Subject: Modular Ethernet switch for company networks

We install and look after networks for mid-sized companies. We need a managed, modular Ethernet switch: a rack chassis with its plug-in modules. We expect to take 2,000 a year.

It goes into 5U of an open 19 inch rack: 222.25 mm high, 450 mm between the posts, with free air on both sides. It may be 500 mm deep over everything that sticks out, cables aside. Our rack ears bolt to each side with four M4 screws, 19 mm apart in depth and 196.5 mm in height. One installer lifts the empty chassis, so it should weigh no more than 15 kg.

Our patch panels come in 24s and 48s. We need 48 RJ45 ports, 24 SFP+ ports at 10 Gb/s and 24 QSFP28 ports at 100 Gb/s with transceivers of 3.5 W. Each set must be exchangeable for another set, in any place. Any two sets must exchange at least 200 Gb/s.

Power is 100 to 240 V through ordinary C13 cords. The switch must carry on fully loaded after losing one mains feed, one management processor or one fan, in rooms from 0 to 40 °C. Our technicians replace any module from the front, by hand, with the switch running and without moving its neighbours. Plugging a module in or out should take no more than 40 N from each hand.

It must meet EN 55032 class A for emissions. Our earth lug has two M5 holes 16 mm apart; from lug to case we want less than 0.1 ohm.

The bare chassis, before any electronics, should cost us no more than 300 euros each, with its tooling spread over the first year.

**Design reasoning**

**What the switch has to bear**

- Heat. Three switch chips of 90 W, two processors of 18 W, two fans of 18 W and the optical modules come to about 460 W. With converters, RJ45 transceivers and memory I budget 570 W at 12 V, and 637 W from the mains with the supplies' losses. The 570 W heats the cards and fans. At a 15 K rise that needs 570 / (1.1 × 1005 × 15) = 0.034 m³/s, about 124 m³/h.
- Current. 570 W / 12 V = 48 A.
- Plugging. I assume 100 N for each card connector. A line card has two, so 200 N. All eight plugged at once would push on the backplane with 800 N.

**Fitting three port sets into 5U**

1. The line cards lie flat. A standing card could be 222 mm tall at most, which holds 15 columns of jacks at 14 mm pitch, or 30 ports. A flat card takes all 48 in three blocks.

2. From the bottom up there are three line cards at 40 mm pitch, a 45.2 mm row with two half-width supervisors, and a shelf with two supplies side by side. The body is 216 mm high. Full-width supervisors would need a second 45 mm row, 261 mm in all.

3. The line cards talk directly over the backplane, with ten lanes of 25 Gb/s between each two. A separate switching card would add another 40 mm row and its cost. The price is that a card with 24 ports of 100 Gb/s sends only 250 Gb/s to each neighbour.

**Moving air past the ports and the backplane**

4. Air crosses the cards from left to right. Front-to-back air would have to get round a backplane of 408 × 192 mm, which covers 85% of the inside section. The rack leaves both sides free.

5. Two 140 mm fans stand upright in a 27.3 mm wide tray on the right. Each moves 190 CFM (323 m³/h) in free air. They span heights of 15.5 to 155.5 mm, so they reach into every card row.

6. The side vents are 4.5 mm hexagons at 5.8 mm pitch: (4.5/5.8)² = 60% open, with 1.3 mm webs, no narrower than the sheet is thick.

7. Each line card's chip has a finned aluminium sink, 100 mm long along the air. A foam baffle across the card sends air through the fins and leaves a lane behind the ports. The supervisors' exit windows are 8 mm high against 26 mm for the line cards, so most air goes to the line cards.

**Plugging 200 N by hand**

8. Pushed in directly, a line card would take 100 N from each hand. An ejector lever at each end is pressed about 55 mm from its pivot and its claw bears about 11 mm from it, so each hand gives no more than 100 × 11/55 = 20 N before friction.

9. The claws pull on the flat backs of aluminium nut rails, and the faceplate stops on their fronts. On the way out, the levers' heels push the card 9.6 mm, more than the contacts' 5 mm of wipe.

10. Guide pins 22 mm long enter each card 7 mm before its plug reaches the 9 mm high socket. Moulded guides carry the tray edges, with flared mouths.

11. The 3.2 mm backplane sits on 30 standoffs of a steel frame. Three steel angles, which reach 27 mm behind it, lie between the socket rows, and the frame is screwed to the cage walls at the same heights.

12. Captive screws with knobs hold every module: two for each card and supply, one for the fan tray.

**Keeping noise in and earth sound**

13. Conductive gaskets close the gaps at the modules. Over a line card the gap is 1.2 mm and the gasket 1.8 mm free, a squeeze of a third. Sprung fingers earth each port to its window.

14. The earth lug's M5 screws sit 16 mm apart, with toothed washers on bare zinc.

**Sheet that one installer can lift and the price allows**

15. Chassis, fan tray and card carriers are of 1.21 mm steel sheet. The cover's top and sides, 868 × 420 mm together, weigh 3.5 kg before piercing and without their hems; in 1.5 mm they would weigh 4.3 kg.

16. At 2,000 a year and 300 euros, press tools for every large sheet piece would weigh on the price. They are turret-punched, and folded where they need flanges. Most threads are collars drawn in the sheet, which saves loose nuts.

**Making**

- Cover, base and rear frame: steel DC01, punched and folded, then zinc plated and powder coated. The cover and base have hemmed edges; the rear frame is spot-welded into the cover before coating.
- Shelf, rear cover, hatch, fan tray and card carriers: galvanised steel, punched and powder coated, with contact areas masked.
- Walls, dividers, backplane frame and ribs: galvanised steel, left bare.
- Nut rails, fan rails and heat sinks: extruded 6063-T6, sawn and drilled. This asks for one constant section each; only the fan rails' ends are milled, into funnels for the tray.
- Card guides (PC), grip (PC-ABS) and light pipes (PC): injection moulded, the guides and grip with draft.
- Levers: stamped from 1.9 mm stainless steel and tumbled.
- Guide pins and pivot rivets: cold headed. Handle posts: turned brass. Rear handle: bent rod.
- Baffles: die-cut foam, 4 mm thick.
- Boards: multilayer FR4; backplane sockets are pressed in.
- Bought: supplies with C14 inlets, fans, port cages and jacks, chips, connectors, gaskets, captive screws, clinch nuts and standoffs.

**Assembly**

1. Screw the lower fan rail to the base and stick on the floor gasket.
2. Snap guides into the cage walls, screw on the side nut rails, and stand the walls in the base.
3. Fit bay walls, dividers with the centre nut rail, and the upper fan rail to the shelf. Lower it on and screw it to the rails.
4. Add the backplane frame, then the filled backplane with its ribs.
5. Lower the cover, screw it down, and close the rear.
6. Build the cards and fan tray, slide in all modules and tighten their captive screws.

**Check against the brief**

- Rack opening: met. The body is 436 × 216 mm with flush screws, leaving 7 mm at each side and 6.25 mm in height.
- Depth: met, 441 mm of the 500 mm allowed, from the closed levers' tips to the rear handle posts. Swinging the rear handle out adds 20 mm.
- Ears: met, four M4 clinch nuts a side, 19 mm apart in depth and 196.5 mm in height.
- Empty mass: estimated at 12 kg, to be weighed. Steel for all the sheet makes it heavier than aluminium sheet would.
- Ports: met, with 48 RJ45, 24 SFP+ and 26 QSFP28.
- Exchangeable sets: met for fit, as the three line slots are alike. Three of the 100 Gb/s cards need up to 570 + 2 × 84 = 738 W, less some 60 W for the optical modules and RJ45 transceivers they replace. A 650 W supply would still be 28 W short, so each gives 850 W, at 100 V too. That leaves 112 W for what the fans called for below draw beyond the present two's 36 W. The supplies' plugs are rated for 80 A, as 850 W / 12 V = 71 A. From the mains, 850 W takes 850 × 637 / 570 = 950 W, or 9.5 A at 100 V. That is too close to the 10 A of a C13 cord to rest on an estimated efficiency, and mains below 100 V draws more, so the supply's highest input current must be had from its maker before release.
- 200 Gb/s between sets: 250 Gb/s by lane count; to be tested.
- Loss of a feed: with one card of each set, one 850 W supply carries the 570 W, a margin of 280 W. With three 100 Gb/s cards it carries the 738 W, and 850 − 738 = 112 W are left for the fans called for below; to be tested.
- Loss of a management processor: the second supervisor stands by; changeover to be tested.
- 40 °C with both fans: to be tested. I estimate 67 °C at the 100 Gb/s transceivers, against their usual 70 °C limit. This must be worked out again for the new fans, with three 100 Gb/s cards. Starting and running at 0 °C are to be tested too.
- 40 °C on one fan: missed on present estimates, at about 79 °C. The thin tray has no room for flaps, so air flows back through the stopped fan. It must take more and smaller fans, with enough reserve that the rest hold the transceivers of three 100 Gb/s cards below 70 °C; their number and size are to be worked out, and they may be louder. The model below still has the two large fans, and can't be released until they are changed.
- Replacement in service: met for access, by hand and from the front. Pulling the fan tray stops both fans, so the time allowed without it is to be worked out and tested. If that is too short for a swap, the new fans must go into separate trays.
- 40 N a hand: about 20 N calculated for line cards, to be tested with the real connectors. Supplies and fan tray have no levers; to be tested.
- Emissions and earth resistance: to be tested.
- Cost: not costed. The bare chassis, with its tooling spread over 2,000, must be priced against the 300 euros before release. Turret punching, drawn threads, extruded rails and doing without a row for a switching card serve it.

design.py (build123d, millimetres) builds the pieces and their assembly, and ends with product, the parts list, where each made piece names the folder of its shop programs. Part 1 of 3:

FILE: design.py
"""Modular Ethernet switch, 5U: two supplies, two supervisors, three line cards and a fan tray."""
from math import cos, hypot, radians, sin, sqrt

from build123d import *
from build123d.topology.shape_core import SkipClean

# ---- Body and sheet
WIDTH, DEPTH, HEIGHT = 436, 420, 216
T, BEND_R = 1.21, 1.2                        # 18 gauge steel throughout
BEND, HALF_T = T + BEND_R, T / 2
SIDE, ROOF = WIDTH / 2 - T, HEIGHT - T       # inside of the cover
HEM_R, HEM_LEG, HEM_GAP = 0.61, 4.9, 4.2
HEM_RELIEF = 5                               # at the ends of their legs, for the punch that bends the hemmed blank
HEM = T + HEM_R
FACE_Y, REAR_Y = 7, 414                      # module faces and rear cover, set back behind the hems
SEAT_Y, REAR_IN = FACE_Y + T, 4.3
MID_X = -15                                  # middle of the card cage
M3, SCREW_L, CSK_D, CSK_HOLE, COLLAR_H = 3, 6, 5.5, 3.7, 1.1
CLINCH = {3: (4.2, 6.3, 1.5), 4: (5.4, 7.9, 2), 5: (6.4, 8.7, 2)}   # hole, body, height
STANDOFF_D, STANDOFF_H = 4.2, 6
RELIEF, LEAD_IN = 1.5, 4                     # beside a bend; chamfer on the rear corners of every tray
EAR_Y, EAR_Z, EAR_HOLE = (16, 35), (7.5, 204), 4.5   # for the M4 x 8 screws of the ears of a 19 inch rack

# ---- Vents
HEX_AF, HEX_PITCH = 4.5, 5.8
VENT_Z, VENT_H = 88, 122
FAN_VENTS = [(112, 118, 69), (263, 136, 72)]  # middle, width, corner circle
INLET_H = 142                                # inlet on the left: a field before each column of the wall's windows
REAR_VENT_Z, REAR_VENT_W, REAR_VENT_ROWS = 185.5, 140, 6

# ---- Cards
CARD_W, CARD_H, SUPERVISOR_W, SUPERVISOR_H = 398, 38.8, 198.6, 44
GASKET, FLOOR_GASKET, BAY_GASKET, SIDE_GASKET = (1.8, 6.8), (4.6, 12.8), (5.2, 12.8), (3.9, 9)   # free height and width
HALF_X = (CARD_W - SUPERVISOR_W) / 2         # supervisors and connectors, off the cage's middle
TRAY_IN, TRAY_L, LIP_L, END_PLAY, FACE_R = 10, 345, 10, 0.4, 2
CARD_GAP = 1.2
SLOT_Z = [4.6 + (CARD_H + CARD_GAP) * i for i in range(4)]
BOARD_IN, BOARD_T, BOARD_FRONT = 13, 2.4, 2
BOARD_TOP = STANDOFF_H + BOARD_T
THUMB_IN, THUMB_Z, SUPERVISOR_THUMB_Z = 6, 21, 26
FERRULE_D, KNOB_D, THUMB_DEPTH = 5.6, 10.5, 4.8
LINE_POSTS = [(-178, 38), (-55, 70), (55, 70), (178, 38)] + [(x, 335) for x in (-175, 0, 175)]
SUPERVISOR_POSTS = [(x, y) for y in (60, 335) for x in (-76, 76)]

# ---- Ejector levers
LEVER_T, LEVER_FREE, LEVER_OPEN = 1.9, 50, 52   # the claw has left the rail; the tail meets its stop pin
BITE, EJECT = (30, 5), 9.6                   # angle and card's place where the claw takes the plugs' load; the heels push a card out so far
PIVOT_IN, PIVOT_Y, PIVOT_D, TAIL_D, TAIL_CSK = 18, 7.5, 5, 3.3, 4.6
SHOULDER_H = LEVER_T + 0.7                   # squeezes a wave washer, whose friction keeps the lever set
RIVET_HEAD, LEVER_HOLE = (9, 1), PIVOT_D + 0.16
LEVER_NOTCH = (27, 4)                        # in the faceplate's lower corners
STOP_EDGE, STOP_ARM, STOP_H = -4, 13.5, 4    # the tail's straight edge, where it meets the pin, and the pin's height
STOP_PIN = Vector(STOP_EDGE - STANDOFF_D / 2, STOP_ARM).rotate(Axis.Z, LEVER_OPEN)   # off the right pivot

# ---- Ports, from the middle of their card
PORT_H, PORT_PROUD, WINDOW_PLAY = 25.5, 0.6, 0.45
SFP_W, SFP_H, SFP_L, SFP_PITCH, CAGE_WALL = 14, 8.95, 48.8, 14.25, 0.25   # SFP cage, SFF-8432
QSFP_W, QSFP_H, QSFP_STOP, QSFP_OUT = 18.65, 8.8, 46.5, 19.5              # QSFP cage, SFF-8661
QSFP_FLOORS = (0.4, PORT_H - 0.4 - QSFP_H)
QSFP_SLOT_Z, QSFP_NOSE = 2.9, (7.5, 3.7)     # its connector, SFF-8662: the slot over the port's floor; length and height of the nose
RIDER_W, RIDER_T, RIDER_Y, RIDER_PAD = 17, 2.8, (12.5, 82), (14, 42)      # heat sink that rides on a QSFP cage
FINGER_PITCH, FINGER_PRESS = 4, 0.1          # the ports' earthing fingers, bent in so far by their windows
LATCH_NOTCH = (8, 9)                         # in the board, under the latch of a single SFP cage
RJ_W, RJ_H, RJ_L, RJ_PITCH, RJ_RIM = 11.9, 6.8, 28, 14, 1.5               # RJ45 jack, IEC 60603-7
SFP_X, UPLINK_X = (-44, 48), 110
QSFP_X = sorted(s * (14.8 + 26.8 * i + 2.8 * (i > 3)) for s in (-1, 1) for i in range(6))
RJ_X = (-121, 0, 121)
USB_X, MGMT_SFP_X, CONSOLE_X, MGMT_RJ_X, RESET_X = -28, -2, 16.5, 36.5, 73.5
USB, CONSOLE = (14, 6.6, 13.3), (8.4, 4.4, 11.5)   # width, height, middle: USB-A and mini-USB
RESET_Z, LAMP_D = 11.5, 2.8
LAMP_X, LAMP_Z = (56, 64), [15 + 5.6 * i for i in range(4)]
LAMP_Y, PIPE_PEG_Y = [9 + 5.6 * i for i in range(4)], (4.5, 31)
PEG_D, STAKE = 1.8, [(1.8, 0), (1.8, -0.4), (1.2, -0.9), (0, -0.9)]

# ---- Chips and heat sinks
CHIP_Y, CHIP_H, PAD_T, PAD_SQUEEZE = 190, 3, 0.5, 0.1
SWITCH_CHIP, PROCESSOR = 45, 27
SINK_BASE, FIN_H, FIN_T, FIN_PITCH, SINK_ROW, SINK_HOLE = 4.6, 19, 1.7, 5, 30, 4.6
SINK_Z = BOARD_TOP + CHIP_H + PAD_T - PAD_SQUEEZE
SWITCH_SINK, PROCESSOR_SINK = (100, 90), (60, 40)   # length along the air; outermost fin, off the middle
SPRING_D, SPRING_WIRE, SPRING_L = 6.5, 0.8, 12
BAFFLE_X, BAFFLE_T, BAFFLE_FRONT = -24, 4, (62, 84)   # the lane before a baffle cools the ports; it is wider for the QSFP card's sinks

# ---- Card cage
WALL_IN, RAIL_IN, RAIL_OUT, RAIL_HEAD, RAIL_DEPTH = 5, 9.5, 1, 5.2, 33
BOSS_Y, BOSS_HALF, BLIND = 25, 3, 6.5        # a screw holds each end of a side rail; depth of blind M3 threads
WALL_FRONT, RAIL_SCREW_Y, RAIL_SCREW_Z = BOSS_Y + BOSS_HALF + 0.3, 35, (25, 105, 150)
SHELF_Z, SHELF_END = SLOT_Z[3] + SUPERVISOR_H + CARD_GAP, 348.5
TAB_Y, TAB_L = (115, 275), 20
GUIDE_Y, GUIDE_L, GUIDE_H, GUIDE_W, GROOVE, GROOVE_DEPTH = 188.5, 320, 6.4, 8.5, 1.7, 3.8
MOUTH_L, MOUTH_H, MOUTH_RAMP, NOSE_H = 10, 4.6, 1.5, 7.2  # the groove's ends flare up, down and sideways
HOOK_Y, HOOK_L, HOOK_H, HOOK_T, BARB, CATCH = (-134, -120, -50, 50, 120, 134), 8, 5.2, 1.2, 0.45, -T - 0.25
AIR_Y, AIR_L, AIR_H = [77.5 + 77 * i for i in range(4)], 69, 26
SUPERVISOR_EXIT_H = 8                        # low windows leave most of the air to the line cards
DIVIDER_Z, DIVIDER_FLANGE = SLOT_Z[3] - 3.5, 19

# ---- Backplane
FRAME_Y, FRAME_Z = 361, (15, 212)
PLANE_Y, PLANE_T, PLANE_X, PLANE_Z = FRAME_Y + STANDOFF_H, 3.2, (-200, 208), (8, 200)
PLUG_W, PLUG_H, PLUG_FRONT, HEADER_L = 96, 12, 325, 9
WIPE, MATE_PLAY = 5, 1                       # a module seats on its faceplate, short of the socket's floor
SOCKET_PEG, SOCKET_HOLE = (2.1, 3), 2        # a peg leads each press-fit socket; its pins are left out
PIN_X, PIN_D, PIN_L, PIN_TAIL, PIN_BLANK = 58, 4, 22, 8.2, 2.68
PIN_HEX, PIN_SPIGOT = (5.5, 2), (3.1, 2)     # flats and height; diameter and length in the board
PLUG_Z = BOARD_TOP + PLUG_H / 2
PLUG_END = PLANE_Y - FACE_Y - HEADER_L + WIPE
HEADERS = [(MID_X + s * HALF_X, z + PLUG_Z) for z in SLOT_Z for s in (-1, 1)]
CARD_PINS = [(MID_X + s * (HALF_X + PIN_X), z + PLUG_Z) for z in SLOT_Z for s in (-1, 1)] + [
    (MID_X + s * (HALF_X - PIN_X), SLOT_Z[3] + PLUG_Z) for s in (-1, 1)]
RIB_X, RIB_Z = [s * x for s in (-1, 1) for x in (60, 140, 175)], (39, 79, 119)   # a rib lies between each two rows of sockets
RIB_HALF, RIB_FOOT, RIB_DEPTH, DIMPLE_D, DIMPLE_H, DIMPLE_HOLE = 184, (-8, 14), 27, 6.5, 1.2, 3.4
TOP_POSTS = [(x, 168) for x in (-135, -87, -36, 8, 57, 106)] + [(x, 191) for x in (-166, 136)]
RIB_POSTS = [(MID_X + x, z) for z in RIB_Z for x in RIB_X]
FOOT_POSTS = [(MID_X + s * x, 14) for s in (-1, 1) for x in (26, max(RIB_X))]   # at both ends of the lowest sockets, which have no rib below them
PLANE_POSTS = TOP_POSTS + RIB_POSTS + FOOT_POSTS

# ---- Supplies and handles
SUPPLY_W, SUPPLY_H, SUPPLY_BODY, SUPPLY_L = 165, 40, 138, 345
SUPPLY_X, SUPPLY_Z = (MID_X - 82.8, MID_X + 82.8), SHELF_Z + T + SUPPLY_H / 2
SUPPLY_THUMB_X, BAY_HALF, BAY_FLANGE = SUPPLY_W / 2 - THUMB_IN, SUPPLY_BODY / 2 + 0.4, 14
SUPPLY_PLUG, KEY_X = (60, 10), 20            # its key bars a supply that is upside down
SUPPLY_PIN_X, SUPPLY_FUNNEL, BAY_LIP = 40, 10.4, 12   # the funnels take up all the bay's headroom
GUIDE_PINS = CARD_PINS + [(x + s * SUPPLY_PIN_X, SUPPLY_Z) for x in SUPPLY_X for s in (-1, 1)]
INLET_X, ROCKER_X, ROCKER_Z, SUPPLY_HANDLE = -53.5, -28.5, -4.7, (21.3, 10.5)
HANDLE_SPAN, HANDLE_DROP, HANDLE_D, HANDLE_R, HANDLE_END = 54.5, 21, 5, 6.5, 2.2
HANDLE_SWING = [-9, 103]                     # from the panel to the back of the posts' slots
POST_D, POST_H, POST_SLOT, POST_FLOOR, POST_STUD, HINGE_H, HINGE_OFF, HINGE_D = 9, 9.5, 5.3, 2.5, 7, 6, 0.8, 2
HINGE_HOLE = HINGE_D - 0.03                  # reamed: the pin is pressed in
HATCH_X, HATCH_Z, HATCH_W, HATCH_H = 118.5, 99, 85, 83
REAR_HANDLE, EARTH, FILTER_HOLES = (-1.5, 111), [(-134.5, 22), (-150.5, 22)], [(-199.5, 149.5), (-199.5, 60)]
STRAP = (-207.5, 194.5)

# ---- Fan tray
FAN_GROOVE, FAN_RAIL_T, FAN_PLAY = 3.2, 4.8, 0.4
FAN_X, FAN_FACE_W, FAN_FACE_Z = 186.6, 27.3, (T + FAN_GROOVE + FAN_PLAY, 169.2)
FAN_NECK, FAN_LIP = (13, 163), 19            # the face's two bends end under the upper rail; its right lip bears on a gasket
FAN, FAN_T, FAN_HOLES = 140, 25, 124.5       # fan 140, holes 124.5 apart
FAN_Y, FAN_Z = (112, 254), 85.5              # the fans reach into the bottom and the top slot
FAN_THUMB = (203.5, 11)
FAN_RAIL_L, FAN_RAIL_SCREW_X, FAN_RAIL_Y = 340, 193.5, (-130, 0, 130)
GRIP_X, GRIP_W, GRIP_H, GRIP_OUT = 197.5, 13, 41, 17
GRIP_SCREW, GRIP_PILOT = 16.8, (1.7, 6)
FAN_BOARD_Y, FAN_BOARD_L, FAN_BOARD_H, FAN_BOARD_T = 339, 28, 110, 1.6
FAN_BOARD_POSTS, FAN_HEADER, FAN_PLUG = (-49, 49), 38, (8, 24)
CLIP_Y, CLIP_Z = (205, 310), 159.5            # for the front fan's lead
FAN_PLUG_X = FAN_X + BOARD_TOP - BOARD_T + FAN_BOARD_T + FAN_PLUG[0] / 2

UP, DOWN, FRONT, BACK, LEFT, RIGHT = (0, 0, 1), (0, 0, -1), (0, -1, 0), (0, 1, 0), (-1, 0, 0), (1, 0, 0)
STAND = (Align.CENTER, Align.CENTER, Align.MIN)
CUT = Mode.SUBTRACT


def facing(way, points):
    """Places whose z axis points that way."""
    return [Plane(p, z_dir=way).location for p in points]


def both_sides(points):
    """Places on the outside of the cover's right and left side."""
    return [at for s in (1, -1) for at in facing((s, 0, 0), [(s * WIDTH / 2, y, z) for y, z in points])]


# ---- Countersunk M3 screws, by the middle of their heads
BAY_WALL_X = (SUPPLY_X[0] - BAY_HALF, SUPPLY_X[0] + BAY_HALF, SUPPLY_X[1] + BAY_HALF)
BAY_ROW, BAY_FOOT_Y = 9.4, (60, 180, 300)
OUTER_ROW_Y, MIDDLE_ROW_Y = [15.2] + [32.5 + 50 * i for i in range(7)], [15.2] + [42 + 50 * i for i in range(7)]
ROWS = [(BAY_WALL_X[0] - BAY_ROW, OUTER_ROW_Y), (BAY_WALL_X[1] + BAY_ROW, MIDDLE_ROW_Y), (BAY_WALL_X[2] + BAY_ROW, OUTER_ROW_Y)]
TOP_SCREWS = facing(UP, [(x, y, HEIGHT) for x, row in ROWS for y in row])
SHELF_SCREWS = (both_sides([(51 + 50.5 * i, 177.5) for i in range(6)]) + both_sides([(17, 194)])[:1]
                + facing(UP, [(x, OUTER_ROW_Y[0], HEIGHT) for x in (-203, 181)]))
BASE_SCREWS = both_sides([(47.5 + 50.8 * i, 6.5) for i in range(8)]) + both_sides([(26, 6.5)])[:1]
FRAME_SCREWS = both_sides([(354.5, 31 + 42.3 * i) for i in range(5)])
REAR_SCREWS = facing(BACK, [(x, REAR_Y, 207) for x in (-198.5, -137, -72.5, -6, 61, 129.5, 198)]
                     + [(s * 210, REAR_Y, 15.5 + 55 * i) for s in (-1, 1) for i in range(4)]
                     + [(188 - 70.5 * i, REAR_Y, 8) for i in range(6)] + [(-201.5, REAR_Y, 8)])
HATCH_SCREWS = facing(BACK, [(HATCH_X + 37 * i, REAR_Y + T, HATCH_Z + 35.5 * j)
                             for i in (-1, 0, 1) for j in (-1, 0, 1) if i or j == 1])
FAN_RAIL_MID = SEAT_Y + FAN_RAIL_L / 2
LOWER_RAIL_SCREWS = facing(DOWN, [(FAN_RAIL_SCREW_X, FAN_RAIL_MID + y, 0) for y in FAN_RAIL_Y])
UPPER_RAIL_SCREWS = facing(UP, [(FAN_RAIL_SCREW_X, FAN_RAIL_MID + y, SHELF_Z + T) for y in FAN_RAIL_Y])
FRAME_FOOT_SCREWS = facing(DOWN, [(x, FRAME_Y + 9, 0) for x in (-130, 0, 130)])
REAR_FOOT_SCREWS = facing(DOWN, [(x, REAR_Y - 10, 0) for x in (-130, 0, 140)])
BAY_SCREWS = facing(DOWN, [(x, y, SHELF_Z) for x, _ in ROWS for y in BAY_FOOT_Y])
DIVIDER_SCREWS = facing(UP, [(MID_X + s * 18, y, SHELF_Z + T) for s in (-1, 1) for y in (50, 190, 330)])
WALL_SCREWS = facing(BACK, [(MID_X + s * (CARD_W / 2 - 12.5), FRAME_Y + T, z) for s in (-1, 1) for z in RIB_Z])
RAIL_FOOT_SCREWS, RAIL_HEAD_SCREWS = (facing(way, [(MID_X + s * (CARD_W / 2 - WALL_IN + T), BOSS_Y, z) for s in (-1, 1)])
                                      for way, z in ((DOWN, 0), (UP, SHELF_Z + T)))
LEDGE_SCREWS = facing(BACK, [(x, FRAME_Y + T, SHELF_Z - 7) for x in (-160, MID_X, 130)])
RAIL_SCREWS = [at for s in (-1, 1) for at in facing(
    (s, 0, 0), [(MID_X + s * (CARD_W / 2 - RAIL_OUT), RAIL_SCREW_Y, z) for z in RAIL_SCREW_Z])]
DIVIDER_X = HALF_X - SUPERVISOR_W / 2 + WALL_IN
CENTRE_SCREW_Z = {-1: (133, 157), 1: (140, 163)}
CENTRE_SCREWS = [at for s in (-1, 1) for at in facing(
    (s, 0, 0), [(MID_X + s * DIVIDER_X, RAIL_SCREW_Y, z) for z in CENTRE_SCREW_Z[s]])]
SCREWS = {"fan rail": LOWER_RAIL_SCREWS, "upper fan rail": UPPER_RAIL_SCREWS, "rails": RAIL_SCREWS,
          "rail feet": RAIL_FOOT_SCREWS, "rail heads": RAIL_HEAD_SCREWS,
          "centre rail": CENTRE_SCREWS, "bays": BAY_SCREWS, "dividers": DIVIDER_SCREWS,
          "frame": WALL_SCREWS + LEDGE_SCREWS, "feet": FRAME_FOOT_SCREWS + REAR_FOOT_SCREWS,
          "cover": TOP_SCREWS + SHELF_SCREWS + BASE_SCREWS + FRAME_SCREWS, "hatch": HATCH_SCREWS, "rear": REAR_SCREWS}
BASE_EARS, SHELF_EARS = (both_sides([(y, z) for y in EAR_Y]) for z in EAR_Z)

# ---- Where the chassis pieces stand
SHELF_AT, FRAME_AT, REAR_AT = Pos(0, 0, SHELF_Z), Pos(0, FRAME_Y, 0), Pos(0, REAR_Y, 0)
HATCH_AT = Pos(HATCH_X, REAR_Y + T, HATCH_Z)
WALL_AT = {s: Pos(MID_X + s * (CARD_W / 2 - WALL_IN), 0, 0) for s in (-1, 1)}
DIVIDER_AT = {s: Pos(MID_X + s * DIVIDER_X, 0, 0) for s in (-1, 1)}
BAY_Z = SHELF_Z + T + (ROOF - SHELF_Z - T) / 2


# ================================================================ features
def block(x, y, z, mode=Mode.ADD):
    """A box between two values on each axis."""
    with Locations((sum(x) / 2, sum(y) / 2, sum(z) / 2)):
        Box(*(abs(b - a) for a, b in (x, y, z)), mode=mode)


def rod(d, start, end, mode=Mode.ADD):
    """A cylinder on the z axis of the current places."""
    with Locations((0, 0, min(start, end))):
        Cylinder(d / 2, abs(end - start), align=STAND, mode=mode)


def across(axis, span):
    """The sketch plane at one end of a span along x (y, z), y (x, z) or z (x, y)."""
    return {"x": Plane.YZ.offset(min(span)), "y": Plane.XZ.offset(-max(span)), "z": Plane.XY.offset(min(span))}[axis]


def prism(axis, span, corners):
    """A polygon, extruded over a span."""
    with BuildPart() as p:
        with BuildSketch(across(axis, span)):
            with BuildLine():
                Polyline(*corners, close=True)
            make_face()
        extrude(amount=abs(span[1] - span[0]), dir=across(axis, span).z_dir)
    return p.part


def folded(axis, span, *corners):
    """Sheet whose middle follows the corners, bent at each."""
    with BuildPart() as p:
        with BuildSketch(across(axis, span)):
            with BuildLine():
                FilletPolyline(*corners, radius=BEND_R + HALF_T)
            trace(line_width=T)
        extrude(amount=abs(span[1] - span[0]), dir=across(axis, span).z_dir)
    return p.part


def hem(at, out, inward, length):
    """An edge turned back on itself; at is the middle of the edge, on the sheet's outside."""
    plane = Plane(at, x_dir=out, z_dir=Vector(out).cross(Vector(inward)))
    with BuildPart() as p:
        with BuildSketch(plane):
            with Locations((0, HEM)):
                Circle(HEM)
                Circle(HEM_R, mode=CUT)
                Rectangle(HEM, 2 * HEM, align=(Align.MAX, Align.CENTER), mode=CUT)
        extrude(amount=length / 2, both=True)
        with BuildSketch(plane):
            with Locations((0, 2 * HEM)):
                Rectangle(HEM_LEG, T, align=Align.MAX)
        extrude(amount=length / 2 - HEM_RELIEF, both=True)
    return p.part


def turned(*profile):
    """A profile of (r, z), revolved about z."""
    with BuildPart() as p:
        with BuildSketch(Plane.XZ):
            with BuildLine():
                Polyline(*profile, close=True)
            make_face()
        revolve(axis=Axis.Z)
    return p.part


def within(origin, places):
    return Locations(*[origin.inverse() * at for at in places])


def countersink(screws, origin=Pos(), depth=T):
    """Seats for the heads of screws."""
    with within(origin, screws):
        CounterSinkHole(CSK_HOLE / 2, CSK_D / 2, depth, 90)


def collar(screws, origin=Pos(), under=T):
    """Drawn and tapped M3 collars, in the sheet that lies under the heads."""
    with within(origin, screws):
        rod(M3 + T, -under - T, -under - T - COLLAR_H)
        rod(M3, -under, -under - T - COLLAR_H, CUT)


def pierce(places, d, depth=T, origin=Pos()):
    with within(origin, places):
        rod(d, 0, -depth, CUT)


def lead_in(axis, span, edges, rear):
    """Chamfers the rear corners of a plate that lies between two edges."""
    for edge, s in zip(edges, (1, -1)):
        corners = [(edge, rear), (edge + s * LEAD_IN, rear), (edge, rear - LEAD_IN)]
        add(prism(axis, span, [c[::-1] for c in corners] if axis == "x" else corners), mode=CUT)


def honeycomb(u, v, width, height, circle=1000, pitch=HEX_PITCH):
    """Middles of the holes in a field: a rectangle whose corners a circle cuts off."""
    rise = pitch * sqrt(3) / 2
    rows, columns = int(height / rise) + 1, int(width / pitch / 2) + 1
    cells = [((i + j % 2 / 2) * pitch, (j - (rows - 1) / 2) * rise) for j in range(rows) for i in range(-columns, columns + 1)]
    return [(u + a, v + b) for a, b in cells if abs(a) <= width / 2 and hypot(a, b) <= circle]

def windows(axis, span, openings):
    """Cuts rectangles (u, v, width, height) over a span."""
    plane = across(axis, span)
    add([Solid.make_box(w, h, abs(span[1] - span[0]), plane.shift_origin(plane.from_local_coords((u - w / 2, v - h / 2))))
         for u, v, w, h in openings], mode=CUT)

def perforate(axis, fields, af=HEX_AF):
    """Replaces the sheet round each field (span, middles of holes) by a panel with hexagonal holes."""
    corners = [(af / sqrt(3) * sin(radians(60 * k)), af / sqrt(3) * cos(radians(60 * k))) for k in range(6)]
    panels = []
    for span, holes in fields:
        (u0, u1), (v0, v1) = [(min(c) - af * 0.6, max(c) + af * 0.6) for c in zip(*holes)]
        windows(axis, span, [((u0 + u1) / 2, (v0 + v1) / 2, u1 - u0, v1 - v0)])
        plane = across(axis, span)
        rim, *cells = [Wire.make_polygon([plane.from_local_coords(c) for c in loop]) for loop in
                       [[(u0, v0), (u1, v0), (u1, v1), (u0, v1)]] + [[(a + c, b + d) for c, d in corners] for a, b in holes]]
        panels.append(Solid.extrude(Face(rim, cells), plane.z_dir * T))
    with SkipClean():   # each field stays a face of its own
        add(panels, clean=False)


# ================================================================ chassis
def make_cover():
    """Top and both sides, hemmed front and rear."""
    edge, length, top = WIDTH / 2 - HALF_T, (HEM, DEPTH - HEM), HEIGHT - HALF_T
    with BuildPart() as p:
        add(folded("y", length, (-edge, 0), (-edge, top), (edge, top), (edge, 0)))
        for y, out in zip(length, (FRONT, BACK)):
            add(hem((0, y, HEIGHT), out, DOWN, WIDTH - 2 * HEM_GAP))
            for s in (-1, 1):
                add(hem((s * WIDTH / 2, y, (HEIGHT - HEM_GAP) / 2), out, (-s, 0, 0), HEIGHT - HEM_GAP))
        countersink(SCREWS["cover"])
        pierce(BASE_EARS + SHELF_EARS, EAR_HOLE)
        perforate("x", [((SIDE, WIDTH / 2), honeycomb(y, VENT_Z, w, VENT_H, r)) for y, w, r in FAN_VENTS]
                  + [((-WIDTH / 2, -SIDE), honeycomb(y, VENT_Z, AIR_L, INLET_H)) for y in AIR_Y])
    return p.part


def tab_slots():
    for s in (-1, 1):
        with Locations(*[(WALL_AT[s].position.X + s * HALF_T, y, HALF_T) for y in TAB_Y]):
            Box(T + 0.3, TAB_L + 0.3, T, mode=CUT)


def make_base():
    edge, half = SIDE - HALF_T, WIDTH / 2 - HEM_GAP
    with BuildPart() as p:
        block((-half, half), (HEM, DEPTH - HEM), (0, T))
        add(folded("y", (8, 409), (-edge, 14), (-edge, HALF_T), (edge, HALF_T), (edge, 14)))
        for y, out in ((HEM, FRONT), (DEPTH - HEM, BACK)):
            add(hem((0, y, 0), out, UP, 2 * half))
        collar(BASE_SCREWS)
        pierce(BASE_EARS, CLINCH[4][0], 2 * T)
        countersink(LOWER_RAIL_SCREWS + RAIL_FOOT_SCREWS + SCREWS["feet"])
        tab_slots()
    return p.part


def make_shelf():
    """Floor of the supply bays, with the fixed panels left and right of the supplies."""
    edge, top, front = SIDE - HALF_T, ROOF - SHELF_Z, FACE_Y + BEND
    panels = (-SIDE + BEND, BAY_WALL_X[0] - BAY_FLANGE - 0.3), (BAY_WALL_X[2] + BAY_FLANGE + 0.3, SIDE - BEND)
    with BuildPart() as p:
        add(folded("y", (front, SHELF_END), (-edge, top - 3), (-edge, HALF_T), (edge, HALF_T), (edge, top - 3)))
        block((-SIDE, SIDE), (43, SHELF_END), (15, top), CUT)
        for span in panels:
            add(folded("x", span, (20, HALF_T), (FACE_Y + HALF_T, HALF_T), (FACE_Y + HALF_T, top - HALF_T), (20.5, top - HALF_T)))
        add(folded("x", (-190, 160), (SHELF_END, HALF_T), (FRAME_Y - HALF_T, HALF_T), (FRAME_Y - HALF_T, -13)))
        collar(SHELF_SCREWS + LEDGE_SCREWS, SHELF_AT)
        countersink(BAY_SCREWS + DIVIDER_SCREWS + UPPER_RAIL_SCREWS + RAIL_HEAD_SCREWS, SHELF_AT)
        pierce(SHELF_EARS, CLINCH[4][0], 2 * T, SHELF_AT)
        pierce(facing(FRONT, [(STRAP[0], FACE_Y, STRAP[1])]), 6.3, T, SHELF_AT)
        tab_slots()
    return p.part


def bay_wall(flange, top_y, nuts, lip=False):
    """Channel between shelf and top; its front tab takes the supplies' captive screws, its lip guides the supply on its open side."""
    half, front = ROOF - BAY_Z - HALF_T, SEAT_Y + BEND
    foot = [(flange - HALF_T, -half), (flange - HALF_T, BAY_LIP - half)] if lip else [(flange, -half)]
    with BuildPart() as p:
        add(folded("y", (front, SHELF_END), (flange, half), (HALF_T, half), (HALF_T, -half), *foot))
        add(folded("z", (-12, 12), (HALF_T, 20), (HALF_T, SEAT_Y + HALF_T), (flange, SEAT_Y + HALF_T)))
        collar(facing(UP, [(BAY_ROW, y, HEIGHT - BAY_Z) for y in top_y]) + facing(DOWN, [(BAY_ROW, y, SHELF_Z - BAY_Z) for y in BAY_FOOT_Y]))
        pierce(facing(FRONT, [(x, SEAT_Y, SUPPLY_Z - BAY_Z) for x in nuts]), CLINCH[3][0])
    return p.part


def make_right_bay_wall():
    return bay_wall(BAY_FLANGE, OUTER_ROW_Y, [SUPPLY_THUMB_X - BAY_HALF])


def make_left_bay_wall():
    return mirror(make_right_bay_wall(), Plane.YZ)


def make_middle_bay_wall():
    width, nut = SUPPLY_X[1] - BAY_HALF - BAY_WALL_X[1], SUPPLY_THUMB_X - BAY_HALF
    return bay_wall(width, MIDDLE_ROW_Y, [nut, width - nut], lip=True)


def guide_seats(slots, top_h=AIR_H):
    """Holes for the hooks of the card guides, and the air windows above them."""
    windows("x", (-T, T), [(GUIDE_Y + y, z + HALF_T, HOOK_L + 1.2, HOOK_H + 0.1) for z in slots for y in HOOK_Y]
            + [(y, z + 21, AIR_L, top_h if z == SLOT_Z[3] else AIR_H) for z in slots for y in AIR_Y])


def cage_wall(s):
    """Left (-1) or right (1) wall of the card cage; x = 0 is its inner face."""
    with BuildPart() as p:
        block((0, s * T), (WALL_FRONT, FRAME_Y - BEND), (T, SHELF_Z))
        for y in TAB_Y:
            block((0, s * T), (y - TAB_L / 2, y + TAB_L / 2), (0.1, SHELF_Z + T - 0.1))
        add(folded("z", (10, 155), (s * HALF_T, SHELF_END), (s * HALF_T, FRAME_Y - HALF_T), (-s * 13, FRAME_Y - HALF_T)))
        guide_seats(SLOT_Z, SUPERVISOR_EXIT_H if s > 0 else AIR_H)
        collar([at for at in WALL_SCREWS if s * at.position.X > 0], WALL_AT[s])
        collar([at for at in RAIL_SCREWS if s * at.position.X > 0], WALL_AT[s], WALL_IN - RAIL_OUT - T)
    return p.part


def make_left_wall():
    return cage_wall(-1)


def make_right_wall():
    return cage_wall(1)


def divider(s):
    """One of the two sheets between the supervisors; x = 0 faces its card."""
    with BuildPart() as p:
        block((0, -s * T), (WALL_FRONT, SHELF_END), (DIVIDER_Z, SHELF_Z - BEND))
        add(folded("y", (38, SHELF_END), (-s * HALF_T, DIVIDER_Z), (-s * HALF_T, SHELF_Z - HALF_T), (s * DIVIDER_FLANGE, SHELF_Z - HALF_T)))
        guide_seats(SLOT_Z[3:])
        collar([at for at in DIVIDER_SCREWS if s * (at.position.X - MID_X) > 0], DIVIDER_AT[s])
        countersink([at for at in CENTRE_SCREWS if s * (at.position.X - MID_X) > 0], DIVIDER_AT[s])
    return p.part


def make_left_divider():
    return divider(-1)


def make_right_divider():
    return divider(1)


THUMB_ROWS = [z + THUMB_Z for z in SLOT_Z[:3]] + [SLOT_Z[3] + SUPERVISOR_THUMB_Z]
RAIL_Z, CENTRE_RAIL_Z = (T, SHELF_Z), (SLOT_Z[3] + 0.2, SHELF_Z - 0.6)
STRIP, STEER = (FAN_X - x - WALL_AT[1].position.X for x in (CARD_GAP, 0.2))   # the right rail's faces toward the fan tray


def rail_section(s):
    """The head stops the faceplates and takes the levers' claws, the boss takes a screw at each end, the stem lies behind the wall.
    The right rail has a strip that stands between the cards and the fan tray, and a ramp that steers the tray into its grooves."""
    out, inner, front, back = WALL_IN - RAIL_OUT, WALL_IN - RAIL_IN, BOSS_Y - SEAT_Y - BOSS_HALF, BOSS_Y - SEAT_Y + BOSS_HALF
    strip = [(WALL_IN, 0), (WALL_IN, -T), (STRIP - 0.5, -T), (STRIP, 0.5 - T), (STRIP, 9.5), (STEER, 14), (STEER, 17), (out, back)]
    return [(s * x, y) for x, y in (strip if s > 0 else [(out, 0)]) + [
        (out, RAIL_DEPTH), (T, RAIL_DEPTH), (T, back), (T - BOSS_HALF, back), (T - BOSS_HALF, front), (T, front), (T, RAIL_HEAD), (inner, RAIL_HEAD), (inner, 0)]]


def blind_thread(places, origin=Pos()):
    for d, depth in ((M3, BLIND), (2.5, BLIND + 1.5)):
        pierce(places, d, depth, origin)


def nut_rail(s):
    """Post of the card cage, screwed to base, shelf and wall; the left one lets the rack ear's screws pass."""
    at, stem = WALL_AT[s] * Pos(0, SEAT_Y, 0), WALL_IN - RAIL_OUT - T
    with BuildPart() as p:
        add(prism("z", RAIL_Z, rail_section(s)))
        pierce(facing(FRONT, [(s * (WALL_IN - THUMB_IN), 0, z) for z in THUMB_ROWS]), M3, RAIL_HEAD)
        countersink([screw for screw in RAIL_SCREWS if s * screw.position.X > 0], at, stem)
        blind_thread([facing(way, [(s * T, BOSS_Y - SEAT_Y, z)])[0] for way, z in zip((DOWN, UP), RAIL_Z)])
        if s < 0:
            pierce(facing(LEFT, [(-T - stem, y - SEAT_Y, EAR_Z[0]) for y in EAR_Y]), EAR_HOLE, stem)
    return p.part


def make_left_nut_rail():
    return nut_rail(-1)


def make_right_nut_rail():
    return nut_rail(1)


CENTRE_HEAD, CENTRE_STEM, CENTRE_THUMB = DIVIDER_X - WALL_IN + RAIL_IN, DIVIDER_X - T, DIVIDER_X - WALL_IN + THUMB_IN
CENTRE_SECTION = [(s * x, y) for s in (1, -1) for x, y in
                  [(CENTRE_HEAD, 0), (CENTRE_HEAD, RAIL_HEAD), (CENTRE_STEM, RAIL_HEAD), (CENTRE_STEM, RAIL_DEPTH)][::s]]


def make_centre_nut_rail():
    with BuildPart() as p:
        add(prism("z", CENTRE_RAIL_Z, CENTRE_SECTION))
        pierce(facing(FRONT, [(s * CENTRE_THUMB, 0, THUMB_ROWS[3]) for s in (-1, 1)]), M3, RAIL_HEAD)
        pierce(CENTRE_SCREWS, M3, 2 * DIVIDER_X, Pos(MID_X, SEAT_Y, 0))
    return p.part


FAN_PORT = (FAN_THUMB[0] - FAN_X, FAN_THUMB[1] - T)
FAN_RAIL_SECTION = [(-2, 0), (FAN_PORT[0] + BOSS_HALF, 0), (FAN_PORT[0] + BOSS_HALF, FAN_PORT[1] + BOSS_HALF),
                    (FAN_PORT[0] - BOSS_HALF, FAN_PORT[1] + BOSS_HALF), (FAN_PORT[0] - BOSS_HALF, FAN_RAIL_T), (T + 2.3, FAN_RAIL_T),
                    (T + 2.3, 6.5), (T + 0.3, 6.5), (T + 0.3, FAN_GROOVE), (-0.3, FAN_GROOVE), (-0.3, 6.5), (-2, 6.5)]
FAN_MOUTH, FAN_MOUTH_L, FAN_MOUTH_R = (4.3, 0.9), 20, 3.2   # a cut at each end: its x at the end and at the root, its length, its corner


def make_fan_rail():
    """The tray's edge runs in its groove, which opens into a funnel at both ends."""
    end, root = FAN_RAIL_L / 2, FAN_RAIL_L / 2 - FAN_MOUTH_L
    with BuildPart() as p:
        add(prism("y", (-end, end), FAN_RAIL_SECTION))
        with BuildSketch() as mouths:
            for s in (-1, 1):
                Polygon(*[(FAN_MOUTH[0], s * end), (-5, s * end), (-5, s * root), (FAN_MOUTH[1], s * root)][::s], align=None)
                fillet(mouths.vertices().sort_by_distance((FAN_MOUTH[1], s * root, 0))[0], FAN_MOUTH_R)
        extrude(amount=7, mode=CUT)
        pierce(facing(DOWN, [(FAN_RAIL_SCREW_X - FAN_X, y, 0) for y in FAN_RAIL_Y]), M3, FAN_RAIL_T)
        blind_thread(facing(FRONT, [(FAN_PORT[0], -end, FAN_PORT[1])]))
    return p.part


def guide_channel():
    """The hollow in a card guide's back, which frees its hooks."""
    with BuildPart() as p:
        with BuildSketch(Plane.YZ):
            Rectangle(GUIDE_L - MOUTH_L - 2, HOOK_H - 2 * HOOK_T)
        extrude(amount=3, taper=1)
    return p.part


def make_card_guide():
    """Grooved bar whose hooks snap into a wall at x = 0; its lips are thinner only where the mould reaches under the barbs."""
    foot, end, floor = HOOK_H / 2, GUIDE_L / 2, GUIDE_W - GROOVE_DEPTH
    edges = [-end, *[y + s * HOOK_L / 2 for y in HOOK_Y for s in (-1, 1)], end]
    with BuildPart() as p:
        for start, stop, height in [(1 - end, end - 1, HOOK_H)] + [(a, b, NOSE_H if end in (-a, b) else GUIDE_H) for a, b in zip(edges[::2], edges[1::2])]:
            with BuildSketch(Plane.YZ):
                with Locations(((start + stop) / 2, 0)):
                    Rectangle(stop - start, height)
            extrude(amount=GUIDE_W, taper=1)
        add(guide_channel(), mode=CUT)
        for s in (-1, 1):
            for y, height, x in ((0, GROOVE, floor), (end - MOUTH_L, GROOVE, floor), (end, MOUTH_H, floor - MOUTH_RAMP)):
                with BuildSketch(Plane.XZ.offset(s * y)):
                    Polygon((x, -height / 2), (GUIDE_W, -height / 2 - 0.06), (GUIDE_W, height / 2 + 0.06), (x, height / 2), align=None)
            loft(ruled=True, mode=CUT)
        for y in HOOK_Y:
            for s in (-1, 1):
                hook = [(0, foot - HOOK_T), (0, foot), (CATCH, foot), (CATCH, foot + BARB), (CATCH - 0.3, foot + BARB),
                        (CATCH - 1.3, foot - 0.3), (CATCH - 1.3, foot - HOOK_T + 0.1)]
                add(prism("y", (y - HOOK_L / 2, y + HOOK_L / 2), [(x, s * z) for x, z in hook]))
    return p.part


def make_backplane_rib():
    """Angle behind the backplane that takes the plugs' thrust to the cage's walls."""
    (low, high), foot = RIB_FOOT, DIMPLE_H + HALF_T
    cone = turned((0, 0), (DIMPLE_D / 2, 0), (DIMPLE_D / 2 + DIMPLE_H, DIMPLE_H), (0, DIMPLE_H))
    with BuildPart() as p:
        add(folded("x", (-RIB_HALF, RIB_HALF), (foot, low), (foot, high - HALF_T), (RIB_DEPTH, high - HALF_T)))
        with Locations(*facing(BACK, [(x, 0, 0) for x in RIB_X])):
            add(cone)
            add(Pos(0, 0, T) * cone, mode=CUT)
            rod(DIMPLE_HOLE, 0, T, CUT)
    return p.part


def make_backplane_frame():
    """Carries the backplane and ties shelf, walls and base together."""
    edge = SIDE - HALF_T
    with BuildPart() as p:
        add(folded("z", FRAME_Z, (-edge, -12), (-edge, HALF_T), (edge, HALF_T), (edge, -12)))
        add(folded("x", (-205, 205), (HALF_T, FRAME_Z[0]), (HALF_T, T + HALF_T), (15, T + HALF_T)))
        windows("y", (0, T), [(x, z, 2 * PIN_X + 16, PLUG_H + 6) for x, z in HEADERS] + [(x, SUPPLY_Z, 120, 32) for x in SUPPLY_X]
                + [(FAN_PLUG_X, VENT_Z, FAN_PLUG[0] + 10, FAN_PLUG[1] + 10)])
        collar(FRAME_SCREWS + FRAME_FOOT_SCREWS, FRAME_AT)
        countersink(SCREWS["frame"], FRAME_AT)
        pierce(facing(FRONT, [(x, 0, z) for x, z in PLANE_POSTS]), STANDOFF_D)
    return p.part


def make_rear_frame():
    """Spot-welded into the cover, to take the rear cover's screws."""
    edge, face, reach = SIDE - HALF_T, -T - HALF_T, -15.5
    with BuildPart() as p:
        add(folded("z", (16, ROOF - BEND), (-edge, reach), (-edge, face), (edge, face), (edge, reach)))
        add(folded("x", (-SIDE + BEND, SIDE - BEND), (reach, T + HALF_T), (face, T + HALF_T), (face, ROOF - HALF_T), (reach, ROOF - HALF_T)))
        block((-203, 203), (0, -2 * T), (15, 201), CUT)
        collar(REAR_SCREWS[:-1] + REAR_FOOT_SCREWS, REAR_AT)
        pierce(REAR_SCREWS[-1:], CLINCH[3][0], 2 * T, REAR_AT)
    return p.part

def make_rear_cover():
    rise = HEX_PITCH * sqrt(3) / 2
    posts = [(REAR_HANDLE[0], REAR_HANDLE[1] + s * HANDLE_SPAN / 2) for s in (-1, 1)]
    with BuildPart() as p:
        block((REAR_IN - WIDTH / 2, WIDTH / 2 - REAR_IN), (-T, 0), (REAR_IN, HEIGHT - REAR_IN))
        windows("y", (-T, 0), [(HATCH_X, HATCH_Z, HATCH_W - 24, HATCH_H - 24)])
        countersink(REAR_SCREWS, REAR_AT)
        collar(HATCH_SCREWS, REAR_AT)
        for holes, d in ((posts, 4.3), (EARTH, CLINCH[5][0]), (FILTER_HOLES, 3.2)):
            pierce(facing(BACK, [(x, 0, z) for x, z in holes]), d)
        perforate("y", [((-T, 0), honeycomb(x - 2.5, REAR_VENT_Z, REAR_VENT_W, (REAR_VENT_ROWS - 0.5) * rise)) for x in SUPPLY_X])
    return p.part


def make_hatch():
    with BuildPart() as p:
        with BuildSketch(Plane.XZ):
            RectangleRounded(HATCH_W, HATCH_H, 3)
        extrude(amount=T)
        countersink(HATCH_SCREWS, HATCH_AT)
    return p.part


def make_handle():
    """Folding handle: it turns about x and hangs toward -y."""
    half = HANDLE_SPAN / 2
    with BuildPart() as p:
        with BuildLine():
            FilletPolyline((-half, HANDLE_END), (-half, -HANDLE_DROP), (half, -HANDLE_DROP), (half, HANDLE_END), radius=HANDLE_R)
        with BuildSketch(Plane((-half, HANDLE_END), z_dir=FRONT)):
            Circle(HANDLE_D / 2)
        sweep()
        chamfer(p.edges().group_by(Axis.Y)[-1], 0.8)
        Cylinder(HINGE_D / 2 + 0.05, 2 * HANDLE_SPAN, rotation=(0, 90, 0), mode=CUT)
    return p.part


def handle_post(stud):
    with BuildPart() as p:
        rod(POST_D, 0, POST_H)
        chamfer(p.edges().sort_by(Axis.Z)[-1], 0.4)
        if stud:
            add(turned((0, 0), (1.5, 0), (1.5, -1.3), (2, -1.3), (2, 0.5 - stud), (1.5, -stud), (0, -stud)))
        with BuildSketch(Plane.XY.offset(POST_FLOOR)):
            SlotCenterPoint((0, -POST_D / 2), (0, 0), POST_SLOT)
        extrude(amount=POST_H, mode=CUT)
        with Locations((0, -HINGE_OFF, HINGE_H)):
            Cylinder(HINGE_HOLE / 2, POST_D, rotation=(0, 90, 0), mode=CUT)
    return p.part


def make_handle_post():
    return handle_post(POST_STUD)


def make_guide_pin():
    """Headed pin with a hexagon, a spigot that centres it in the board, and an M3 tail."""
    (flats, h), (d, length) = PIN_HEX, PIN_SPIGOT
    with BuildPart() as p:
        add(turned((0, -PIN_TAIL), (M3 / 2, -PIN_TAIL), (M3 / 2, -length - 0.5), (PIN_BLANK / 2, -length - 0.5), (PIN_BLANK / 2, -length),
                   (d / 2, -length), (d / 2, 0), (PIN_D / 2, 0), (PIN_D / 2, PIN_L - 3), (1, PIN_L), (0, PIN_L)))
        with BuildSketch():
            RegularPolygon(flats / 2, 6, major_radius=False)
        extrude(amount=h)
    return p.part


def socket_peg(width, height):
    """It lies in a corner, so that a socket can only be pressed in the right way up."""
    return Vector(-width / 2, -height / 2)


def make_backplane():
    """Bare board; its face with the sockets is z = PLANE_T, its y is the chassis's height."""
    sockets = [(at, (PLUG_W, PLUG_H)) for at in HEADERS] + [((x, SUPPLY_Z), SUPPLY_PLUG) for x in SUPPLY_X] + [((FAN_PLUG_X, VENT_Z), FAN_PLUG)]
    with BuildPart() as p:
        block(PLANE_X, PLANE_Z, (0, PLANE_T))
        pierce(facing(UP, [(x, z, PLANE_T) for x, z in PLANE_POSTS + GUIDE_PINS]), 3.2, PLANE_T)
        pierce(facing(UP, [socket_peg(*size) + (*at, PLANE_T) for at, size in sockets]), SOCKET_HOLE, PLANE_T)
    return p.part


# ================================================================ cards
def sfp_width(columns):
    return columns * SFP_PITCH + CAGE_WALL


def rj_width(columns):
    return columns * RJ_PITCH + 2 * RJ_RIM


def sink_holes(sink):
    """Close beside the chip, so that the springs don't bend the board."""
    return [(x, s * SINK_ROW) for x in ((-SINK_ROW, SINK_ROW) if sink == SWITCH_SINK else (0,)) for s in (-1, 1)]


LINE_SINK_POSTS, SUPERVISOR_SINK_POSTS = ([(x, CHIP_Y + y) for x, y in sink_holes(s)] for s in (SWITCH_SINK, PROCESSOR_SINK))


def port(x, width, height=PORT_H, z=None):
    """The window of a port that stands on the board, or lies at z."""
    return x, z or BOARD_TOP + height / 2, width + 2 * WINDOW_PLAY, height + 2 * WINDOW_PLAY


def vent_column(x, size, count):
    return [(x, BOARD_TOP + 2 + (PORT_H - 4) * i / (count - 1), size, size) for i in range(count)]


def stop_pins(width):
    return [(s * (width / 2 - PIVOT_IN + STOP_PIN.X), PIVOT_Y + STOP_PIN.Y) for s in (-1, 1)]


def carrier(width, height, thumb_z, posts, ports, holes=(), top_vents=()):
    """Tray and faceplate in one: x = 0 is the middle, y = 0 the face, z = 0 the underside."""
    half, (slot, slot_h) = width / 2, LEVER_NOTCH
    lip = half - TRAY_IN - 1
    with BuildPart() as p:
        add(folded("x", (-lip, lip), (TRAY_L, HALF_T), (HALF_T, HALF_T), (HALF_T, height - HALF_T), (LIP_L, height - HALF_T)))
        block((TRAY_IN - half, half - TRAY_IN), (BEND, TRAY_L), (0, T))
        lead_in("z", (0, T), (TRAY_IN - half, half - TRAY_IN), TRAY_L)
        for s in (-1, 1):
            block((s * (half - slot), s * half), (0, BEND), (0, slot_h), CUT)
            end = [(lip, slot_h), (half - END_PLAY, slot_h), (half - END_PLAY, height),
                   (lip + RELIEF, height), (lip + RELIEF, height - BEND - 0.7), (lip, height - BEND - 0.7)]
            add(prism("y", (0, T), [(s * x, z) for x, z in end]))
            fillet(p.edges().filter_by(Axis.Y).sort_by_distance((s * half, HALF_T, height))[0], FACE_R)
        pierce(facing(FRONT, [(s * (half - THUMB_IN), 0, thumb_z) for s in (-1, 1)]), FERRULE_D)
        if holes:
            pierce(facing(FRONT, [(x, 0, z) for x, z in holes]), LAMP_D + 2 * WINDOW_PLAY)
        pierce(facing(DOWN, [(x, y, 0) for x, y in posts + stop_pins(width)]), STANDOFF_D)
        with Locations(*facing(DOWN, [(s * (half - PIVOT_IN), PIVOT_Y, 0) for s in (-1, 1)])):
            CounterSinkHole(TAIL_D / 2 + 0.05, TAIL_CSK / 2, T, 90)
        windows("y", (0, BEND + 0.7), ports + [(x, height, 2.6, 2 * (BEND + 0.7)) for x in top_vents])
    return p.part


def make_sfp_carrier():
    ports = [port(x, sfp_width(6)) for x in SFP_X] + [port(UPLINK_X, QSFP_OUT)] + vent_column(95.6, 2.8, 6)
    return carrier(CARD_W, CARD_H, THUMB_Z, LINE_POSTS + LINE_SINK_POSTS, ports, top_vents=[-85 + 4.5 * i for i in range(46)])


def make_qsfp_carrier():
    vents = [v for a, b in zip(QSFP_X, QSFP_X[1:]) for v in vent_column((a + b) / 2, 2, 7)]
    return carrier(CARD_W, CARD_H, THUMB_Z, LINE_POSTS + LINE_SINK_POSTS, [port(x, QSFP_OUT) for x in QSFP_X] + vents)


def make_rj45_carrier():
    return carrier(CARD_W, CARD_H, THUMB_Z, LINE_POSTS + LINE_SINK_POSTS, [port(x, rj_width(8)) for x in RJ_X])


def make_supervisor_carrier():
    ports = [port(USB_X, *USB), port(CONSOLE_X, *CONSOLE), port(MGMT_RJ_X, rj_width(1)),
             port(MGMT_SFP_X, sfp_width(1), SFP_H + 2 * CAGE_WALL)]
    holes = [(x, z) for x in LAMP_X for z in LAMP_Z] + [(RESET_X, RESET_Z)]
    return carrier(SUPERVISOR_W, SUPERVISOR_H, SUPERVISOR_THUMB_Z, SUPERVISOR_POSTS + SUPERVISOR_SINK_POSTS, ports, holes)


def card_board(width, posts, pegs=(), notch_x=None):
    """Bare board of a card."""
    with BuildPart() as p:
        block((BOARD_IN - width / 2, width / 2 - BOARD_IN), (BOARD_FRONT, TRAY_L), (0, BOARD_T))
        pierce(facing(UP, [(x, y, BOARD_T) for x, y in posts]), 3.2, BOARD_T)
        if pegs:
            pierce(facing(UP, [(x, y, BOARD_T) for x, y in pegs]), 2, BOARD_T)
        if notch_x is not None:
            with BuildSketch():
                SlotCenterPoint((notch_x, 0), (notch_x, LATCH_NOTCH[1] - LATCH_NOTCH[0] / 2), LATCH_NOTCH[0])
            extrude(amount=BOARD_T, mode=CUT)
    return p.part


def make_line_board():
    return card_board(CARD_W, LINE_POSTS + LINE_SINK_POSTS)


def make_supervisor_board():
    return card_board(SUPERVISOR_W, SUPERVISOR_POSTS + SUPERVISOR_SINK_POSTS, [(x, y) for x in LAMP_X for y in PIPE_PEG_Y], MGMT_SFP_X)


# Corners (x, y, radius) of the right lever about its pivot
LEVER_OUTLINE = [(11.5, 4.5, 3), (13.4, -2.9, 1.5), (7.2, 1.4, 1),                                  # hooked claw
                 (7.2, -2.5, 5), (4.2, -7.4, 1), (9.6, -8.2, 3), (12.8, -11, 1),                    # throat and heel
                 (-8, -32, 8), (-63, -32, 10), (-63, -13, 2.5), (-57, -13, 2.5), (-54, -21.5, 4),   # knee, arm and finger tip
                 (-13, -21.5, 4), (-8.8, -7.5, 3), (-7.5, 5, 5),                                    # neck and hub
                 (STOP_EDGE, 8, 2), (STOP_EDGE, 17, 1.5), (2, 17, 3), (4, 8.5, 3)]                  # tail


def make_lever():
    """Its claw bears on the flat back of the nut rail and draws the card in at about 5 to 1; its heel pushes the card off the rail's face."""
    with BuildPart() as p:
        with BuildSketch() as outline:
            with BuildLine():
                Polyline(*[c[:2] for c in LEVER_OUTLINE], close=True)
            make_face()
            for x, y, r in LEVER_OUTLINE:
                fillet(outline.vertices().sort_by_distance((x, y, 0))[0], r)
            Circle(LEVER_HOLE / 2, mode=CUT)
        extrude(amount=LEVER_T / 2, both=True)
    return p.part


def make_pivot_rivet():
    """Shoulder rivet as set, flush under the tray at z = 0."""
    (d, h), top, hole = RIVET_HEAD, T + SHOULDER_H, TAIL_D / 2 + 0.05
    return turned((0, 0), (TAIL_CSK / 2, 0), (hole, TAIL_CSK / 2 - hole), (hole, T), (PIVOT_D / 2, T), (PIVOT_D / 2, top),
                  (d / 2, top), (d / 2, top + h - 0.3), (d / 2 - 0.3, top + h), (0, top + h))


def sink_section(reach):
    """Base and fins, as corners (y, z); one fin is left out at each row of screws."""
    teeth = [(fin + y, SINK_BASE + z) for fin in range(reach, -reach - 1, -FIN_PITCH) if abs(fin) != SINK_ROW
             for y, z in ((FIN_T / 2, 0), (FIN_T / 2, FIN_H), (-FIN_T / 2, FIN_H), (-FIN_T / 2, 0))]
    return [(-reach - FIN_T / 2, 0), (reach + FIN_T / 2, 0), *teeth[1:-1]]


def heat_sink(sink):
    """Extruded, with its fins along the air."""
    length, reach = sink
    with BuildPart() as p:
        add(prism("x", (-length / 2, length / 2), sink_section(reach)))
        pierce(facing(UP, [(x, y, SINK_BASE) for x, y in sink_holes(sink)]), SINK_HOLE, SINK_BASE)
    return p.part


def make_switch_sink():
    return heat_sink(SWITCH_SINK)


def make_processor_sink():
    return heat_sink(PROCESSOR_SINK)


def baffle_outline(front):
    """Corners (y, z): two legs that stand on the board, and a bridge over the switch chip's fins."""
    half, fins = SWITCH_SINK[1] + FIN_T / 2, SINK_Z + SINK_BASE + FIN_H
    return [(front, BOARD_TOP), (CHIP_Y - half, BOARD_TOP), (CHIP_Y - half, fins), (CHIP_Y + half, fins), (CHIP_Y + half, BOARD_TOP),
            (TRAY_L, BOARD_TOP), (TRAY_L, fins + BAFFLE_T), (front, fins + BAFFLE_T)]


def make_long_baffle():
    """Stiff flame-retardant foam across the slot, which sends the air through the fins."""
    return prism("x", (0, BAFFLE_T), baffle_outline(BAFFLE_FRONT[0]))


def make_short_baffle():
    return prism("x", (0, BAFFLE_T), baffle_outline(BAFFLE_FRONT[1]))


def make_sink_spring():
    return turned((SPRING_D / 2 - SPRING_WIRE, 0), (SPRING_D / 2, 0), (SPRING_D / 2, SPRING_L), (SPRING_D / 2 - SPRING_WIRE, SPRING_L))


def make_light_pipe(end=STAKE):
    """Four clear elbows, tied only by two thin bars, from lamps on the board's top (z = 0) to the face; its pegs are staked hot under the board."""
    tops = [z - BOARD_TOP for z in LAMP_Z]
    with BuildPart() as p:
        for y, z in zip(LAMP_Y, tops):
            with BuildLine(Plane.YZ) as path:
                FilletPolyline((y, 1.2), (y, z), (-0.2, z), radius=3.5)
            with BuildSketch(Plane((0, y, 1.2))):
                Circle(LAMP_D / 2)
            sweep(path=path.line)
        web = [(3.5, 0), (5.7, 0), (5.7, 2.6), (29.8, 2.6), (29.8, 0), (32.2, 0), (32.2, 4.2), (5.7, 4.2), (5.7, tops[3]), (3.5, tops[3])]
        add(prism("x", (-0.6, 0.6), web))
        with Locations(*[(0, y, 0) for y in PIPE_PEG_Y]):
            add(turned((0, 0.8), (PEG_D / 2, 0.8), (PEG_D / 2, -BOARD_T), *[(r, z - BOARD_T) for r, z in end]))
    return p.part


# ================================================================ fan tray
FAN_SCREWS = facing(LEFT, [(0, y + a * FAN_HOLES / 2, FAN_Z + b * FAN_HOLES / 2) for y in FAN_Y for a in (-1, 1) for b in (-1, 1)])
